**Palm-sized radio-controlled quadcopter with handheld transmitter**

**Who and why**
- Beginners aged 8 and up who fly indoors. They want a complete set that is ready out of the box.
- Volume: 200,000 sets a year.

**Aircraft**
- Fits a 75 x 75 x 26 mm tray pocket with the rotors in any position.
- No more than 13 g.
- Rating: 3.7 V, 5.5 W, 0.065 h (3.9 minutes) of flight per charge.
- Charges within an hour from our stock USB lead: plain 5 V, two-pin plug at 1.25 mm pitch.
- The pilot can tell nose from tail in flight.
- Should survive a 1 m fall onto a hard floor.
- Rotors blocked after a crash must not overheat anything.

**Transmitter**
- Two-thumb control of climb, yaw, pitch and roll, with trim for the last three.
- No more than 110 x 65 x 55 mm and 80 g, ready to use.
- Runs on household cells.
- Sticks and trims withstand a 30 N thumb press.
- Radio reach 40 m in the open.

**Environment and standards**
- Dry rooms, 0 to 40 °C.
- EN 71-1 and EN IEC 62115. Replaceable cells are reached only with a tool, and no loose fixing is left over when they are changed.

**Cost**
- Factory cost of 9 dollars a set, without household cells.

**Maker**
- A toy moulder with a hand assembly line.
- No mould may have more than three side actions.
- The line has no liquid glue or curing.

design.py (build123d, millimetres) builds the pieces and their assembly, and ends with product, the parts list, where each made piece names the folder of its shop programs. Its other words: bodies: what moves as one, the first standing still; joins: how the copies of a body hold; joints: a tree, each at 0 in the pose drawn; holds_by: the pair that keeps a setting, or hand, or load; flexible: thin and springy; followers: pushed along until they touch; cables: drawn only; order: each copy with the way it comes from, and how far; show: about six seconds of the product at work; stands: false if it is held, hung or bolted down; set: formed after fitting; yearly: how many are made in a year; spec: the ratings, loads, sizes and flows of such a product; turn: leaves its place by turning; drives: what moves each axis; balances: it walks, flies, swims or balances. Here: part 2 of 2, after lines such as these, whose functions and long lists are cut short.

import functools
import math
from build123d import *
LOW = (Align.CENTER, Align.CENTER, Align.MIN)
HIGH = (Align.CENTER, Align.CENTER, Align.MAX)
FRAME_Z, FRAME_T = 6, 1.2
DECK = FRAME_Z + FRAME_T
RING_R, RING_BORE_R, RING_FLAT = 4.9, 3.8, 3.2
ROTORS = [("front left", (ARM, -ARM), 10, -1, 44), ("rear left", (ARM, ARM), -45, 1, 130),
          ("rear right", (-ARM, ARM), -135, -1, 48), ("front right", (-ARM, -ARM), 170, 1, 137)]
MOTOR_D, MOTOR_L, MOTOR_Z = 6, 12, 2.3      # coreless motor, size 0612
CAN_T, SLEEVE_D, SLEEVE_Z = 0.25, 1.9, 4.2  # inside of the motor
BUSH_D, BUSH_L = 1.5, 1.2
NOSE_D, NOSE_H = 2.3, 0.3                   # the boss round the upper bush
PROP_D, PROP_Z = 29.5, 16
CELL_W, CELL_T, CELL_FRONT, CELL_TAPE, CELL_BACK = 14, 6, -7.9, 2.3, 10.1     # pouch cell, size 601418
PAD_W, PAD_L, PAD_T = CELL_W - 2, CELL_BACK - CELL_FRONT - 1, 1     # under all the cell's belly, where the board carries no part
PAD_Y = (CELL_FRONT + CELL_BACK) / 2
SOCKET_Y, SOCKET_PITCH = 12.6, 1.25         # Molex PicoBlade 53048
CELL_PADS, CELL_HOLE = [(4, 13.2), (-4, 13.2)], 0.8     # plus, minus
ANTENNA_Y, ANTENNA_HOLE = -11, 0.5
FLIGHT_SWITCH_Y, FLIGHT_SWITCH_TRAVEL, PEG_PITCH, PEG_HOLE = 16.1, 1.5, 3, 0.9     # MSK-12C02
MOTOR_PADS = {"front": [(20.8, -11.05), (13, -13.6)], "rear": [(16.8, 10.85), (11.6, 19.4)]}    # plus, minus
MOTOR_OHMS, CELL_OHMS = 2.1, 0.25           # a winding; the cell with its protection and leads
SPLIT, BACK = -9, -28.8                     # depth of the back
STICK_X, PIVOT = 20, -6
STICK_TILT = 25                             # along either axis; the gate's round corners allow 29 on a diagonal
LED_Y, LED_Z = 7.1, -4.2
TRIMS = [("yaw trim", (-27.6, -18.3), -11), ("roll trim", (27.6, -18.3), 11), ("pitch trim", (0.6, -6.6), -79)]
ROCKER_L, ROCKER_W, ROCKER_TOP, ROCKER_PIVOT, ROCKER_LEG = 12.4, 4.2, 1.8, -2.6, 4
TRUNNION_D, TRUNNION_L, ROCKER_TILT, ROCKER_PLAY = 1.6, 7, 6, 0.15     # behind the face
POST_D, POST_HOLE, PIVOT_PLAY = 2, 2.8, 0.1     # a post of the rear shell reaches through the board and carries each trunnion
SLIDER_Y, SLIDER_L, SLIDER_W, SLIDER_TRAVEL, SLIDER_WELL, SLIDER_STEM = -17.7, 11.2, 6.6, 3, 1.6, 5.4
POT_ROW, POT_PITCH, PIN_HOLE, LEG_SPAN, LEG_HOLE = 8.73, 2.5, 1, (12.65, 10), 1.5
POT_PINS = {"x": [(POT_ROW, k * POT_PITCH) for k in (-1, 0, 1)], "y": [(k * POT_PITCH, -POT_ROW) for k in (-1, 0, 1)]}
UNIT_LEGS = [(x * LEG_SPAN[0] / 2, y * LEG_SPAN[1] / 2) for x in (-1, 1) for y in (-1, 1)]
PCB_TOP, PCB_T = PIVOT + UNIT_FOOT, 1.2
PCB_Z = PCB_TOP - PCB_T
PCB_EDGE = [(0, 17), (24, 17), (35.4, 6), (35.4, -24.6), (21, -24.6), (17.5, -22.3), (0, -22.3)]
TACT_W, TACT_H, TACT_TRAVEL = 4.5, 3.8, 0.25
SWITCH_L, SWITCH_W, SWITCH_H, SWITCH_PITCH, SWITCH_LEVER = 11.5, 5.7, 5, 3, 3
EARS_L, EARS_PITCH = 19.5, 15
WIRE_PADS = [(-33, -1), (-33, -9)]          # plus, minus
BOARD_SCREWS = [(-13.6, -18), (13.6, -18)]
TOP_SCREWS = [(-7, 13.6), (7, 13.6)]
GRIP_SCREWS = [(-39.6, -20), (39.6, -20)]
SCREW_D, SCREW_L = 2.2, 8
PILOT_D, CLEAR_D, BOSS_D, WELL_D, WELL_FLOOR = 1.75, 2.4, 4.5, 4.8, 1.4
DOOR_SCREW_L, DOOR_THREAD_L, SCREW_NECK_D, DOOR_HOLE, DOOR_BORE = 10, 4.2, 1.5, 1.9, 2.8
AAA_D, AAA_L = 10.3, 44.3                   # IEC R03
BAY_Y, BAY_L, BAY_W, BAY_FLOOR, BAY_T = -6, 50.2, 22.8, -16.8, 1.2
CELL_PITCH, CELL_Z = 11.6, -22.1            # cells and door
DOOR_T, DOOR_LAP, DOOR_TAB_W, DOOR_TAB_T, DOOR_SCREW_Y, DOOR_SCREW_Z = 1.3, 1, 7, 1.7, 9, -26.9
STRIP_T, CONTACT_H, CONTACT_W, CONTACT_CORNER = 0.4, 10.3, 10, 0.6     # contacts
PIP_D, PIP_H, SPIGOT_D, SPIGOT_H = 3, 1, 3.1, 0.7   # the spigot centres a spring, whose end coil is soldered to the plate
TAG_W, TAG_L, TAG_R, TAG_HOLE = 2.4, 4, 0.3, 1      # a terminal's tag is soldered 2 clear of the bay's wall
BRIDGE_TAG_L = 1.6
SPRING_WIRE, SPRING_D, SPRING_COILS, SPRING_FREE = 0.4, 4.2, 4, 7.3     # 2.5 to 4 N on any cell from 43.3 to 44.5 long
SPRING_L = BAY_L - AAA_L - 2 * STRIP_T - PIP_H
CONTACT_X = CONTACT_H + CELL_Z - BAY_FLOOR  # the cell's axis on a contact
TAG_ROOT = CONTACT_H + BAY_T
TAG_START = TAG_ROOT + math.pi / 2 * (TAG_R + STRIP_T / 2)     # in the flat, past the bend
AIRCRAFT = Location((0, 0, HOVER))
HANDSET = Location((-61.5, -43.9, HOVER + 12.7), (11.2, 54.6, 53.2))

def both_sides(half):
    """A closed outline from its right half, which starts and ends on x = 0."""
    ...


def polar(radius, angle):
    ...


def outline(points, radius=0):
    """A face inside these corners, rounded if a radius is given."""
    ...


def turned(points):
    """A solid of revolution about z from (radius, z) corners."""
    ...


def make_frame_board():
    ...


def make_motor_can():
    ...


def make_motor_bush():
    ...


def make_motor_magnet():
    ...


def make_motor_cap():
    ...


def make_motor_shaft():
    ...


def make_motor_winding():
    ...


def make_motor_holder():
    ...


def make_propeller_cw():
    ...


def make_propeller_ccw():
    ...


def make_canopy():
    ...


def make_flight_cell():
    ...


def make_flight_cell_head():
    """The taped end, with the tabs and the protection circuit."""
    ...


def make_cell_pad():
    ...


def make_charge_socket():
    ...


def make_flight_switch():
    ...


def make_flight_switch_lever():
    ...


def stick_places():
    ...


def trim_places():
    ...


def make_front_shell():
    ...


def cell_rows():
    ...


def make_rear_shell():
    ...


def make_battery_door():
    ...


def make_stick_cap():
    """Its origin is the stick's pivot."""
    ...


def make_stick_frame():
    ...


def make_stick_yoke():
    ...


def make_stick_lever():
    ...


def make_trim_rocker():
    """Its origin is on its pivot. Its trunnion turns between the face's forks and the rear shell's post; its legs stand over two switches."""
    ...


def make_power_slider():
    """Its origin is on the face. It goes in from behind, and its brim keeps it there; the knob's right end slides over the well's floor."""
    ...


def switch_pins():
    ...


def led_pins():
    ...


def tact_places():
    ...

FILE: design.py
@functools.cache
def pcb_plan():
    corners = both_sides(PCB_EDGE)
    return outline([p for p in corners if p[0]], 1.5)


def make_transmitter_board():
    with BuildPart() as board:
        extrude(pcb_plan(), PCB_T)
        with BuildSketch():
            with Locations(*BOARD_SCREWS, *TOP_SCREWS):
                Circle(CLEAR_D / 2)
            with Locations(*trim_places()):
                Circle(POST_HOLE / 2)
            with Locations(*stick_places()), Locations(*UNIT_LEGS):
                Circle(LEG_HOLE / 2)
            with Locations(*stick_places()), Locations(*POT_PINS["x"], *POT_PINS["y"]):
                Circle(PIN_HOLE / 2)
            with Locations(*switch_pins(), *WIRE_PADS):
                Circle(PIN_HOLE / 2)
            with Locations(*led_pins()):
                Circle(0.45)
        extrude(amount=PCB_T, mode=Mode.SUBTRACT)
    return board.part


def make_trim_switch():
    with BuildPart() as switch:
        Box(TACT_W, TACT_W, TACT_H - 0.7, align=LOW)
        with Locations((0, 0, 1.5 - TACT_TRAVEL - 0.05)):
            Cylinder(1.65, 1 + TACT_TRAVEL + 0.07, align=LOW, mode=Mode.SUBTRACT)
            Cylinder(1.29, 3, align=LOW, mode=Mode.SUBTRACT)
        with GridLocations(TACT_W + 1.4, 3, 2, 2):
            Box(1.6, 0.7, 0.3, align=LOW)
    return switch.part


def make_trim_switch_button():
    with BuildPart() as button:
        add(turned([(0, 1.5), (1.6, 1.5), (1.6, 2.5), (1.25, 2.5), (1.25, TACT_H), (0, TACT_H)]))
    return button.part


def make_power_switch():
    with BuildPart() as switch:
        Box(SWITCH_L, SWITCH_W, SWITCH_H, align=LOW)
        with BuildSketch(Plane.XY.offset(SWITCH_H)):
            RectangleRounded(EARS_L, SWITCH_W, 1)
            with GridLocations(EARS_PITCH, 0, 2, 1):
                Circle(1.1, mode=Mode.SUBTRACT)
        extrude(amount=-0.5)
        with Locations((0, 0, 2)):
            Box(7 + SLIDER_TRAVEL, 4.6, 2.5, align=LOW, mode=Mode.SUBTRACT)
            Box(SWITCH_LEVER + SLIDER_TRAVEL + 0.2, SWITCH_LEVER + 0.2, 4, align=LOW, mode=Mode.SUBTRACT)
        with GridLocations(SWITCH_PITCH, 0, 3, 1):
            Cylinder(0.4, PCB_T + 1, align=HIGH)
    return switch.part


def make_power_switch_lever():
    with BuildPart() as lever:
        with Locations((0, 0, 2.04)):
            Box(6.96, 4.5, 2.42, align=LOW)
            Box(SWITCH_LEVER, SWITCH_LEVER, SWITCH_H + 3.15 - 2.04, align=LOW)
    return lever.part


def make_indicator():
    with BuildPart() as led:
        Cylinder(1.9, 1, align=LOW)
        Cylinder(1.5, 3.7, align=LOW)
        with Locations((0, 0, 3.7)):
            Sphere(1.5)
        with GridLocations(2.54, 0, 2, 1):
            Box(0.5, 0.5, LED_Z - PCB_Z + 1, align=HIGH)
    return led.part


def make_aaa_cell():
    r = AAA_D / 2
    with BuildPart() as cell:
        add(turned([(0, 0), (r - 0.4, 0), (r, 0.5), (r, AAA_L - 1.7), (r - 0.4, AAA_L - 1.2), (1.85, AAA_L - 1.2), (1.85, AAA_L), (0, AAA_L)]))
    return cell.part


def tag_length(pips, spigots):
    """The bridge takes no lead: its tags only hold it, and end short of the right stick's pins."""
    return BRIDGE_TAG_L if pips and spigots else TAG_L


def contact(pips, spigots, bent=True):
    """A plate on z = 0, x from the door toward the bay's floor: a pip for a cell's plus, a spigot for the spring at a minus.
    Its tags pass through the floor and are then bent over the end wall."""
    rows, t, length = pips + spigots, STRIP_T, tag_length(pips, spigots)
    with BuildPart() as tag:
        with BuildSketch():
            RectangleRounded(length + 1, TAG_W, CONTACT_CORNER, align=(Align.MAX, Align.CENTER))
            Rectangle(length, TAG_W, align=(Align.MAX, Align.CENTER), mode=Mode.INTERSECT)
            if length == TAG_L:
                with Locations((-TAG_HOLE, 0)):
                    Circle(TAG_HOLE / 2, mode=Mode.SUBTRACT)
        extrude(amount=t)
    with BuildPart() as part:
        with BuildSketch():
            RectangleRounded(CONTACT_H, CONTACT_W + max(rows) - min(rows), CONTACT_CORNER, align=(Align.MIN, Align.CENTER))
            with Locations(*((1, y) for y in rows)):
                Rectangle((TAG_ROOT if bent else TAG_START) - 1, TAG_W, align=(Align.MIN, Align.CENTER))
        extrude(amount=t)
        for y in rows:
            if bent:
                with BuildSketch(Plane((TAG_ROOT, y, t / 2), x_dir=(0, 1, 0), z_dir=(1, 0, 0))):
                    Rectangle(TAG_W, t)
                revolve(axis=Axis((TAG_ROOT, y, -TAG_R), (0, 1, 0)), revolution_arc=90)
            add((Location((TAG_ROOT + TAG_R, y, -TAG_R - length), (0, 90, 0)) if bent else Pos(TAG_START + length, y)) * tag.part)
        for y in pips:
            for z, mode in ((t, Mode.ADD), (0, Mode.SUBTRACT)):
                with Locations((CONTACT_X, y, z)):
                    Cone(PIP_D / 2 + PIP_H, PIP_D / 2, PIP_H, align=LOW, mode=mode)
        for y in spigots:
            with Locations((CONTACT_X, y)):
                Cylinder(SPIGOT_D / 2, t + SPIGOT_H, align=LOW)
                Cylinder((SPIGOT_D - t) / 2, t + SPIGOT_H, align=LOW, mode=Mode.SUBTRACT)
    return part.part


def make_plus_terminal():
    return contact([0], [])


def make_minus_terminal():
    return contact([], [0])


def make_cell_bridge():
    return contact([-CELL_PITCH / 2], [CELL_PITCH / 2])


def make_cell_spring():
    with BuildPart() as spring:
        Cylinder(SPRING_D / 2, SPRING_L, align=LOW)
        Hole(SPRING_D / 2 - SPRING_WIRE)
    return spring.part


def pan_head_screw(shank):
    """shank: (radius, z) corners from the tip to the head."""
    with BuildPart() as screw:
        add(turned([*shank, (2.1, 0), (2.1, 1.06), (1.4, 1.83), (0, 1.83)]))
        with Locations(Pos(0, 0, 1.83), Pos(0, 0, 1.83) * Rot(0, 0, 90)):
            Box(2.2, 0.5, 1.1, align=HIGH, mode=Mode.SUBTRACT)
    return screw.part


def make_screw():
    r = SCREW_D / 2
    return pan_head_screw([(0, -SCREW_L), (0.2, -SCREW_L), (r, 1.76 - SCREW_L), (r, 0)])


def make_door_screw():
    r, neck, tip = SCREW_D / 2, SCREW_NECK_D / 2, -DOOR_SCREW_L
    return pan_head_screw([(0, tip), (neck, tip), (r, tip + 0.5), (r, tip + DOOR_THREAD_L), (neck, tip + DOOR_THREAD_L), (neck, 0)])


# ================================================================ Assembly

def spot(place, *point):
    return [round(v, 4) for v in (place * Pos(*point)).position]


def way(place, *direction):
    return [round(v, 6) for v in (place * Pos(*direction)).position - place.position]


HOLDERS = [AIRCRAFT * Location(at, turn) for _, at, turn, *_ in ROTORS]
MOTORS = [place * Pos(0, 0, MOTOR_Z) for place in HOLDERS]
PROPS = [AIRCRAFT * Location((*at, PROP_Z), (0, 0, angle)) for _, at, _, _, angle in ROTORS]
FLIGHT_SWITCH = AIRCRAFT * Location((0, FLIGHT_SWITCH_Y, FRAME_Z), (0, 180, 0))
STICKS = [HANDSET * Pos(*at, PIVOT) for at in stick_places()]
ROCKERS = [HANDSET * place * Pos(0, 0, ROCKER_PIVOT) for place in trim_places()]
TACTS = [HANDSET * place * Pos(0, 0, PCB_TOP) for place in tact_places()]
SLIDER = HANDSET * Pos(-SLIDER_TRAVEL / 2, SLIDER_Y, 0)


def on_end_wall(side, y):
    """A contact's place against the bay's right (1) or left (-1) end."""
    return HANDSET * Plane((side * BAY_L / 2, y, BAY_FLOOR - CONTACT_H), x_dir=(0, 0, 1), z_dir=(-side, 0, 0)).location


SPRINGS = [on_end_wall(side, y) * Pos(CONTACT_X, 0, STRIP_T) for side, y in zip((1, -1), cell_rows())]


def screw_place(at, z):
    return HANDSET * Location((*at, z), (180, 0, 0))


if __name__ == "__main__":
    holder, can, bush, magnet, end_cap = make_motor_holder(), make_motor_can(), make_motor_bush(), make_motor_magnet(), make_motor_cap()
    shaft, winding, prop_cw, prop_ccw = make_motor_shaft(), make_motor_winding(), make_propeller_cw(), make_propeller_ccw()
    unit, yoke, lever, cap = make_stick_frame(), make_stick_yoke(), make_stick_lever(), make_stick_cap()
    rocker, tact, button = make_trim_rocker(), make_trim_switch(), make_trim_switch_button()
    spring, aaa, screw = make_cell_spring(), make_aaa_cell(), make_screw()
    assembly = Compound(children=[
        AIRCRAFT * Pos(0, 0, FRAME_Z) * make_frame_board(),  # Frame board-1
        AIRCRAFT * Pos(0, 0, DECK) * make_canopy(),  # Canopy-1
        *[place * holder for place in HOLDERS],  # Motor holder
        *[place * can for place in MOTORS],  # Motor can
        *[place * Pos(0, 0, z) * bush for place in MOTORS for z in (SLEEVE_Z, MOTOR_L + NOSE_H - BUSH_L)],  # Motor bush
        *[place * Pos(0, 0, SLEEVE_Z + 0.1) * magnet for place in MOTORS],  # Motor magnet
        *[place * end_cap for place in MOTORS],  # Motor end cap
        *[place * shaft for place in MOTORS],  # Motor shaft
        *[place * winding for place in MOTORS],  # Motor winding
        PROPS[0] * prop_cw,  # Red propeller CW-1
        PROPS[1] * prop_ccw,  # Black propeller CCW-1
        PROPS[2] * prop_cw,  # Black propeller CW-1
        PROPS[3] * prop_ccw,  # Red propeller CCW-1
        AIRCRAFT * Pos(0, PAD_Y, DECK) * make_cell_pad(),  # Cell pad-1
        AIRCRAFT * Pos(0, 0, DECK + PAD_T) * make_flight_cell(),  # Flight cell-1
        AIRCRAFT * Pos(0, 0, DECK + PAD_T) * make_flight_cell_head(),  # Flight cell head-1
        AIRCRAFT * Pos(0, SOCKET_Y, DECK) * make_charge_socket(),  # Charge socket-1
        FLIGHT_SWITCH * make_flight_switch(),  # Flight switch-1
        FLIGHT_SWITCH * Pos(-FLIGHT_SWITCH_TRAVEL / 2, 0, 0) * make_flight_switch_lever(),  # Flight switch lever-1
        HANDSET * make_front_shell(),  # Front shell-1
        HANDSET * make_rear_shell(),  # Rear shell-1
        HANDSET * make_battery_door(),  # Battery door-1
        HANDSET * Pos(0, 0, PCB_Z) * make_transmitter_board(),  # Transmitter board-1
        *[place * unit for place in STICKS],  # Stick frame
        *[place * yoke for place in STICKS],  # Stick yoke
        *[place * lever for place in STICKS],  # Stick lever
        *[place * cap for place in STICKS],  # Stick cap
        *[place * rocker for place in ROCKERS],  # Trim rocker
        *[place * tact for place in TACTS],  # Trim switch
        *[place * button for place in TACTS],  # Trim switch button
        SLIDER * make_power_slider(),  # Power slider-1
        HANDSET * Pos(0, SLIDER_Y, PCB_TOP) * make_power_switch(),  # Power switch-1
        SLIDER * Pos(0, 0, PCB_TOP) * make_power_switch_lever(),  # Power switch lever-1
        HANDSET * Pos(0, LED_Y, LED_Z) * make_indicator(),  # Indicator-1
        on_end_wall(-1, cell_rows()[0]) * make_plus_terminal(),  # Plus terminal-1
        on_end_wall(-1, cell_rows()[1]) * make_minus_terminal(),  # Minus terminal-1
        on_end_wall(1, BAY_Y) * make_cell_bridge(),  # Cell bridge-1
        *[place * spring for place in SPRINGS],  # Cell spring
        *[place * Pos(0, 0, SPRING_L) * aaa for place in SPRINGS],  # AAA cell
        *[screw_place(at, PCB_Z) * screw for at in BOARD_SCREWS],  # Screw
        *[screw_place(at, PCB_Z - WELL_FLOOR) * screw for at in TOP_SCREWS],  # Screw
        *[screw_place(at, PCB_TOP - WELL_FLOOR) * screw for at in GRIP_SCREWS],  # Screw
        screw_place((0, DOOR_SCREW_Y), DOOR_SCREW_Z) * make_door_screw(),  # Door screw-1
    ])

MOTOR = (f"coreless DC motor 0612, 3.7 V 0.7 A, 20,000 rpm/V, {MOTOR_OHMS} ohm, 0.8 mm shaft, neutral brushes for either way: "
         "clockwise seen from the shaft with its red lead on plus, anticlockwise with its blue one")
POUCH = "lithium polymer cell 601418, 3.7 V 100 mAh 30C (60C for 2 s), two 15 mm leads, with a protection circuit"
STICK = "two-axis thumb stick unit 16 mm, 2 x 10k, with centring spring or throttle friction"
TACT = "tactile switch 4.5 x 4.5 x 3.8, 1.6 N, with return dome"
SWITCH = "slide switch SS-12F15, 3 mm lever, 0.5 A, with detent"
SMALL_SWITCH = "slide switch MSK-12C02, 50 mA, with detent"
RED, BLACK = "#e01b22 plastic", "#232325 plastic"
PROP_COPIES = ["Red propeller CW-1", "Black propeller CCW-1", "Black propeller CW-1", "Red propeller CCW-1"]
CONTACTS = ["Plus terminal-1", "Minus terminal-1", "Cell bridge-1"]
FOUR, SIX = range(1, 5), range(1, 7)
STICK_AXES = [("throttle", "yaw"), ("pitch", "roll")]
UP, DOWN, FRONT, BEHIND = [0, 0, 1], [0, 0, -1], way(HANDSET, 0, 0, 1), way(HANDSET, 0, 0, -1)
ACROSS = way(HANDSET, 1, 0, 0)


def motor_parts(k):
    return [f"Motor {part}-{k}" for part in ("can", "magnet", "end cap", "shaft", "winding")] + [f"Motor bush-{2 * k - 1}", f"Motor bush-{2 * k}"]


def wire(d, colour, place, *steps):
    return {"d": d, "finish": f"{colour} plastic", "through": [["frame", spot(place, *point), way(place, *Vector(heading).normalized())] for point, heading in steps]}


def motor_lead(k, pole):
    """From the end cap, out under the inner finger, up through the arm's slot and down on its pad (pole 0: plus).
    A clockwise rotor has its red lead on plus, an anticlockwise one its blue lead."""
    name, (x, y), turn, spin, _ = ROTORS[k]
    pad = Vector(*MOTOR_PADS[name.split()[0]][pole], DECK + 0.25)
    pad.X *= math.copysign(1, x)
    out = Vector(*polar(1, turn + 90))
    out *= -math.copysign(1, out.dot(Vector(x, y)))
    axis = Vector(x, y)
    side = Vector(-out.Y, out.X)
    side *= math.copysign(0.5, side.dot(pad - axis))
    rise = axis + side + Vector(-x, -y * (1.6 if y < 0 else 1)).normalized() * (RING_R + 0.5)
    over = Vector(pad.X - rise.X, pad.Y - rise.Y)
    colour = (("blue", "red") if spin > 0 else ("red", "blue"))[pole]
    return wire(0.4, colour, AIRCRAFT, (axis + side + out * 0.4 + Vector(0, 0, MOTOR_Z), DOWN), (axis + side + out * 2.6 + Vector(0, 0, 0.7), out),
                (rise + Vector(0, 0, 4), UP), (rise + Vector(0, 0, DECK - 0.4), UP), (rise + over * 0.5 + Vector(0, 0, DECK + 1.1), over), (pad, over.normalized() + Vector(0, 0, -0.6)))


def cell_lead(colour, pad, height):
    """It arches over the charge socket to the far pad, so that it is soldered before the cell is stuck down"""
    (x, y), side = pad, math.copysign(1, pad[0])
    return wire(0.8, colour, AIRCRAFT, ((-side * 3.2, CELL_BACK - 0.1, DECK + height - 1), (0, 1, 0)), ((0, y, DECK + height), (side, 0, 0)),
                ((x, y, DECK + height - 4), DOWN), ((x, y, DECK), DOWN))


def antenna():
    """A quarter wave of insulated wire, 29 long: up from the nose of the board, and back under the canopy's spine"""
    return wire(0.5, "black", AIRCRAFT, ((0, ANTENNA_Y, DECK), UP), ((0, -10.4, DECK + 4.6), (0, 0.5, 1)), ((0, -7, DECK + 7.8), (0, 1, 0.5)),
                ((0, 2, DECK + 9.6), (0, 1, 0)), ((0, 12.2, DECK + 8.3), (0, 1, -0.2)))


def battery_lead(colour, row, pad, inner, turn, depth):
    """From the tag's hole to the board, with a loop that lets the shells lie open while it is soldered.
    The loop lies beside the bay, 10 to 13 under the seam, and the trim's rib fences it off from the grip's screw"""
    on = math.copysign(1, turn - row)
    return wire(0.9, colour, HANDSET, ((-BAY_L / 2 - TAG_R - TAG_L + TAG_HOLE, row, BAY_FLOOR + BAY_T + TAG_R), DOWN),
                ((inner, row + on * 6, depth), (0, on, 0)), ((inner, turn, depth), (0, on, 0)), ((inner - 3, turn + on * 3, depth), (-1, 0, 0)),
                ((inner - 6, turn, depth), (0, -on, 0)), ((inner - 6, pad[1] + on * 6, depth), (0, -on, 0)), ((*pad, PCB_Z), UP))


product = {
    "name": "Nano quadcopter with transmitter",
    "yearly": 200000,
    "pieces": {
        "Frame board": {"folder": "frame_board", "material": "FR4", "finish": "#b3141a plastic"},      # solder mask; its routed edges are bare
        "Canopy": {"folder": "canopy", "material": "PP", "finish": RED},
        "Motor holder": {"folder": "motor_holder", "material": "PA6", "finish": "#eef0f8 plastic", "flexible": True},     # only its fingers spring
        "Red propeller CW": {"folder": "propeller_cw", "material": "PA6", "finish": "#f22b26 plastic"},
        "Black propeller CW": {"folder": "propeller_cw", "material": "PA6", "finish": BLACK},
        "Red propeller CCW": {"folder": "propeller_ccw", "material": "PA6", "finish": "#f22b26 plastic"},
        "Black propeller CCW": {"folder": "propeller_ccw", "material": "PA6", "finish": BLACK},
        "Cell pad": {"folder": "cell_pad", "material": "foam", "finish": "black rubber"},
        "Motor can": {"bought": MOTOR, "material": "steel", "finish": "steel", "grams": 0.55},
        "Motor bush": {"bought": MOTOR, "material": "sintered bronze", "finish": "bronze", "grams": 0.011},
        "Motor magnet": {"bought": MOTOR, "material": "steel", "finish": "blackened steel", "grams": 0.42},
        "Motor end cap": {"bought": MOTOR, "material": "PA6", "finish": "black plastic", "grams": 0.04},
        "Motor shaft": {"bought": MOTOR, "material": "steel", "finish": "steel", "grams": 0.065},
        "Motor winding": {"bought": MOTOR, "material": "copper", "finish": "copper", "grams": 0.17},      # with its commutator
        "Flight cell": {"bought": POUCH, "finish": "aluminium", "grams": 1.9},
        "Flight cell head": {"bought": POUCH, "finish": "#d2a51e plastic", "grams": 0.9},
        "Charge socket": {"bought": "PicoBlade socket 53048-0210, 2 pins, 1.25 mm", "finish": "white plastic", "grams": 0.08},
        "Flight switch": {"bought": SMALL_SWITCH, "finish": "steel", "grams": 0.06},
        "Flight switch lever": {"bought": SMALL_SWITCH, "finish": "black plastic", "grams": 0.007},
        "Front shell": {"folder": "front_shell", "material": "ABS", "finish": BLACK},
        "Rear shell": {"folder": "rear_shell", "material": "ABS", "finish": BLACK},
        "Battery door": {"folder": "battery_door", "material": "ABS", "finish": BLACK},
        "Stick cap": {"folder": "stick_cap", "material": "ABS", "finish": RED},
        "Trim rocker": {"folder": "trim_rocker", "material": "ABS", "finish": RED},
        "Power slider": {"folder": "power_slider", "material": "ABS", "finish": RED},
        "Transmitter board": {"folder": "transmitter_board", "material": "FR4", "finish": "green plastic"},
        "Plus terminal": {"folder": "plus_terminal", "material": "steel DC01", "finish": "nickel", "set": True},
        "Minus terminal": {"folder": "minus_terminal", "material": "steel DC01", "finish": "nickel", "set": True},
        "Cell bridge": {"folder": "cell_bridge", "material": "steel DC01", "finish": "nickel", "set": True},
        "Cell spring": {"folder": "cell_spring", "material": "spring steel", "finish": "nickel"},
        "Stick frame": {"bought": STICK, "finish": "zinc steel", "grams": 3.6},
        "Stick yoke": {"bought": STICK, "finish": "white plastic", "grams": 0.3},
        "Stick lever": {"bought": STICK, "finish": "black plastic", "grams": 0.25},
        "Trim switch": {"bought": TACT, "finish": "steel", "grams": 0.1},
        "Trim switch button": {"bought": TACT, "finish": "black plastic", "grams": 0.02},
        "Power switch": {"bought": SWITCH, "finish": "steel", "grams": 0.6},
        "Power switch lever": {"bought": SWITCH, "finish": "black plastic", "grams": 0.15},
        "Indicator": {"bought": "3 mm red lamp LED, 2 V 5 mA, milky lens, long leads", "finish": "#d9d6dc plastic", "grams": 0.1},
        "AAA cell": {"bought": "CELL AAA", "grams": 11.5},
        "Screw": {"bought": f"TAPPING {SCREW_D}x{SCREW_L}"},
        "Door screw": {"bought": f"captive tapping screw {SCREW_D} x {DOOR_SCREW_L}, pan head, necked to {SCREW_NECK_D}", "material": "steel",
                       "finish": "zinc steel", "grams": 0.35,
                       "threads": [{"male": True, "d": SCREW_D, "pitch": -1, "from": [0, 0, DOOR_THREAD_L - DOOR_SCREW_L], "to": [0, 0, -DOOR_SCREW_L]}]},
    },
    "bodies": {
        "frame": ["Frame board-1"],
        **{f"{name} rotor": [f"Motor shaft-{k}", f"Motor winding-{k}", PROP_COPIES[k - 1]] for k, (name, *_) in zip(FOUR, ROTORS)},
        **{f"{first} yoke": [f"Stick yoke-{k}"] for k, (first, _) in enumerate(STICK_AXES, 1)},
        **{f"{second} stick": [f"Stick lever-{k}", f"Stick cap-{k}"] for k, (_, second) in enumerate(STICK_AXES, 1)},
        **{f"{name} rocker": [f"Trim rocker-{k}"] for k, (name, *_) in enumerate(TRIMS, 1)},
        **{f"button {k}": [f"Trim switch button-{k}"] for k in SIX},
        "slider": ["Power slider-1", "Power switch lever-1"],
        "flight switch lever": ["Flight switch lever-1"],
    },
    "joins": [
        *[[f"Motor holder-{k}", "Frame board-1", "snap"] for k in FOUR],
        *[[f"Motor can-{k}", f"Motor holder-{k}", "snap"] for k in FOUR],
        *[[PROP_COPIES[k - 1], f"Motor shaft-{k}", "press"] for k in FOUR],
        ["Canopy-1", "Frame board-1", "snap"],
        ["Cell pad-1", "Frame board-1", "glue"], ["Flight cell-1", "Cell pad-1", "glue"],     # the pad is self-adhesive on both faces
        ["Charge socket-1", "Frame board-1", "solder"], ["Flight switch-1", "Frame board-1", "solder"],
        *[[f"Stick frame-{k}", "Transmitter board-1", "solder"] for k in (1, 2)],
        *[[f"Stick cap-{k}", f"Stick lever-{k}", "press"] for k in (1, 2)],
        *[[f"Trim switch-{k}", "Transmitter board-1", "solder"] for k in SIX],
        ["Power switch-1", "Transmitter board-1", "solder"], ["Indicator-1", "Transmitter board-1", "solder"],
        ["Power slider-1", "Power switch lever-1", "press"],
        ["Cell spring-1", "Cell bridge-1", "solder"], ["Cell spring-2", "Minus terminal-1", "solder"],
        *[[contact_copy, "Rear shell-1", "stake"] for contact_copy in CONTACTS],       # their tags are bent over, not upset
    ],
    "joints": [
        *[{"name": name, "type": "hinge", "on": "frame", "moves": f"{name} rotor", "at": spot(place, 0, 0, MOTOR_L - 1), "axis": UP}
          for (name, *_), place in zip(ROTORS, MOTORS)],
        *[{"name": first, "type": "hinge", "on": "frame", "moves": f"{first} yoke", "at": spot(place, 0, 0, 0), "axis": way(place, -1, 0, 0),
           "range": [-STICK_TILT, STICK_TILT], "holds_by": [f"Stick frame-{k}", f"Stick yoke-{k}"]} for k, ((first, _), place) in enumerate(zip(STICK_AXES, STICKS), 1)],
        *[{"name": second, "type": "hinge", "on": f"{first} yoke", "moves": f"{second} stick", "at": spot(place, 0, 0, 0), "axis": way(place, 0, 1, 0),
           "range": [-STICK_TILT, STICK_TILT], "holds_by": [f"Stick yoke-{k}", f"Stick lever-{k}"]} for k, ((first, second), place) in enumerate(zip(STICK_AXES, STICKS), 1)],
        *[{"name": name, "type": "hinge", "on": "frame", "moves": f"{name} rocker", "at": spot(place, 0, 0, 0), "axis": way(place, 0, 1, 0),
           "range": [-ROCKER_TILT, ROCKER_TILT], "holds_by": "hand"} for (name, *_), place in zip(TRIMS, ROCKERS)],     # with all play taken up a switch stops it at 7.5
        *[{"name": f"trim button {k}", "type": "slide", "on": "frame", "moves": f"button {k}", "at": spot(place, 0, 0, 2), "axis": FRONT,
           "range": [-TACT_TRAVEL - 0.05, 0.02]} for k, place in zip(SIX, TACTS)],
        {"name": "power", "type": "slide", "on": "frame", "moves": "slider", "at": spot(SLIDER, 0, 0, PCB_TOP + 3), "axis": ACROSS,
         "range": [0, SLIDER_TRAVEL], "holds_by": ["Power switch-1", "Power switch lever-1"]},
        {"name": "flight power", "type": "slide", "on": "frame", "moves": "flight switch lever", "at": spot(FLIGHT_SWITCH, 0, 0.2, 0.7),
         "axis": way(FLIGHT_SWITCH, 1, 0, 0), "range": [0, FLIGHT_SWITCH_TRAVEL], "holds_by": ["Flight switch-1", "Flight switch lever-1"]},
    ],
    # Each button rises on its own dome to its stop, 0.15 short of the rocker at rest
    "followers": [{"joint": f"trim button {k}", "between": [f"Trim switch button-{k}", f"Trim rocker-{(k + 1) // 2}"], "toward": 1} for k in SIX],
    # The motor gives 0.475 mN m/A above 0.05 A. A rotor takes 0.13 mN m (0.32 A) in a hover at 29,500 rpm, and 0.3 (0.68 A, 3.7 V) at 45,000,
    # where the four lift 2.3 times the weight. Stalled on 3.7 V a motor draws 1.76 A and gives 0.8. Ratings estimated
    "drives": [{"joint": name, "by": [f"Motor can-{k}", f"Motor shaft-{k}"], "rated": 0.0003, "peak": 0.0008, "speed": 270000}
               for k, (name, *_) in zip(FOUR, ROTORS)],
    # Aircraft: the 3.7 V cell (0.25 ohm with its protection and two 0.8 mm leads) feeds the VBAT plane: 1.4 A in a hover, up to 2.8 A at full throttle,
    #   4.8 A with all four rotors stalled (5.4 A from a full cell, within its 6 A burst).
    #   Each motor (0.7 A, 1.76 A stalled) hangs between that plane and its own AO3400A (5.7 A), on a timer channel of its own, by two 0.4 mm leads.
    #   The controller ramps the throttle and reads the cell's voltage: a blocked rotor pulls it down by a further 0.2 V, and all four are cut in 0.2 s.
    #   The flight switch feeds only the 3.0 V regulator (35 mA: controller, inertial sensor, radio); when it is off, resistors hold the four gates low.
    #   The charge socket takes 5 V, 0.2 A from a plain USB lead, which is left out, and feeds only the LTC4054 on the frame board: 0.18 A to 4.2 V,
    #   in 40 minutes. While it charges it lights the red lamps, and the controller, which reads that line, keeps the motors off.
    # Transmitter: two AAA cells give 3 V (2 V when spent), 40 mA, by two leads from the terminals, through a 0.2 A resettable fuse and the power switch
    #   to controller (from 1.65 V), radio (from 1.9 V), sticks and sounder. A diode behind the fuse shunts cells that are put in the wrong way round.
    "cables": [
        *[motor_lead(k, pole) for k in range(4) for pole in (0, 1)],
        *[cell_lead(*lead) for lead in zip(("red", "black"), CELL_PADS, (7, 5.2))],
        antenna(),
        *[battery_lead(*lead) for lead in zip(("red", "black"), cell_rows(), WIRE_PADS, (-28.4, -30), (-12, 1), (-22, -19))],
    ],
    "order": [
        {"put": ["Front shell-1"]},
        {"put": [f"Trim rocker-{k}" for k in (1, 2, 3)], "from": BEHIND, "travel": 20},
        {"group": "electronics", "steps": [
            {"put": ["Transmitter board-1"]},
            *[{"put": [f"Trim switch-{k}", f"Trim switch button-{k}"], "from": FRONT, "travel": 10} for k in SIX],
            {"put": ["Power switch-1", "Power switch lever-1"], "from": FRONT, "travel": 10},
            {"put": ["Indicator-1"], "from": FRONT, "travel": 10},
            *[{"put": [f"Stick frame-{k}", f"Stick yoke-{k}", f"Stick lever-{k}"], "from": FRONT, "travel": 20} for k in (1, 2)],
            {"put": ["Stick cap-1", "Stick cap-2", "Power slider-1"], "from": FRONT, "travel": 15}]},
        {"put": ["@electronics"], "from": BEHIND, "travel": 40},
        {"put": ["Screw-1", "Screw-2"], "from": BEHIND, "travel": 12},
        {"group": "sprung terminal", "steps": [{"put": ["Minus terminal-1"]}, {"put": ["Cell spring-2"], "from": ACROSS, "travel": 6}]},
        {"group": "sprung bridge", "steps": [{"put": ["Cell bridge-1"]}, {"put": ["Cell spring-1"], "from": way(HANDSET, -1, 0, 0), "travel": 6}]},
        {"group": "back", "steps": [
            {"put": ["Rear shell-1"]},
            {"put": ["Plus terminal-1"], "from": BEHIND, "travel": 20},
            {"put": ["@sprung terminal"], "from": BEHIND, "travel": 20},
            {"put": ["@sprung bridge"], "from": BEHIND, "travel": 20}]},
        {"put": ["@back"], "from": BEHIND, "travel": 20},
        {"put": [f"Screw-{k + 2}" for k in FOUR], "from": BEHIND, "travel": 28},
        {"put": ["AAA cell-1", "AAA cell-2"], "from": BEHIND, "travel": 15},       # tipped in, minus end first, against their springs
        {"put": ["Battery door-1"], "turn": {"at": spot(HANDSET, 0, BAY_Y - BAY_W / 2 - DOOR_LAP, BACK + DOOR_T), "axis": ACROSS, "angle": -12},
         "path": [way(HANDSET, 0, 2.4, -0.8), way(HANDSET, 0, 0, -15)]},
        {"put": ["Door screw-1"], "from": BEHIND, "travel": 14},
        {"group": "aircraft", "steps": [
            {"put": ["Frame board-1"]},
            {"put": ["Charge socket-1"], "from": UP, "travel": 8},
            {"put": ["Flight switch-1", "Flight switch lever-1"], "from": DOWN, "travel": 8},
            {"put": [f"Motor holder-{k}" for k in FOUR], "from": DOWN, "travel": 12},
            *[{"put": motor_parts(k), "from": UP, "travel": 15} for k in FOUR],
            {"put": ["Cell pad-1"], "from": UP, "travel": 10},
            {"put": ["Flight cell-1", "Flight cell head-1"], "from": UP, "travel": 12},
            {"put": ["Canopy-1"], "from": UP, "travel": 15},
            {"put": PROP_COPIES, "from": UP, "travel": 8}]},
        {"put": ["@aircraft"], "from": UP, "travel": 30},               # it is only packed with the transmitter
    ],
    "show": [
        {"move": {"power": SLIDER_TRAVEL, "flight power": FLIGHT_SWITCH_TRAVEL, "throttle": -STICK_TILT}, "seconds": 0.8},
        {"light": True, "seconds": 0.3},
        *[{"move": {**controls, **{name: spin * turns * 360 for name, _, _, spin, _ in ROTORS}}, "seconds": 1, "steady": True} for controls, turns in (
            ({"throttle": 20}, 2), ({"throttle": 5, "pitch": 20}, 5), ({"pitch": -15, "roll": 15, "yaw": -15}, 8),
            ({"pitch": 0, "roll": -20, "yaw": 20, "roll trim": 5.5}, 11), ({"throttle": 0, "roll": 0, "yaw": 0, "roll trim": 0}, 13))],
    ],
    "balances": True,
    "stands": False,
    "spec": {"grams": 81.5, "volts": 3.7, "watts": 5.5, "run_hours": 0.065},     # volts, watts and hours are the aircraft's
}
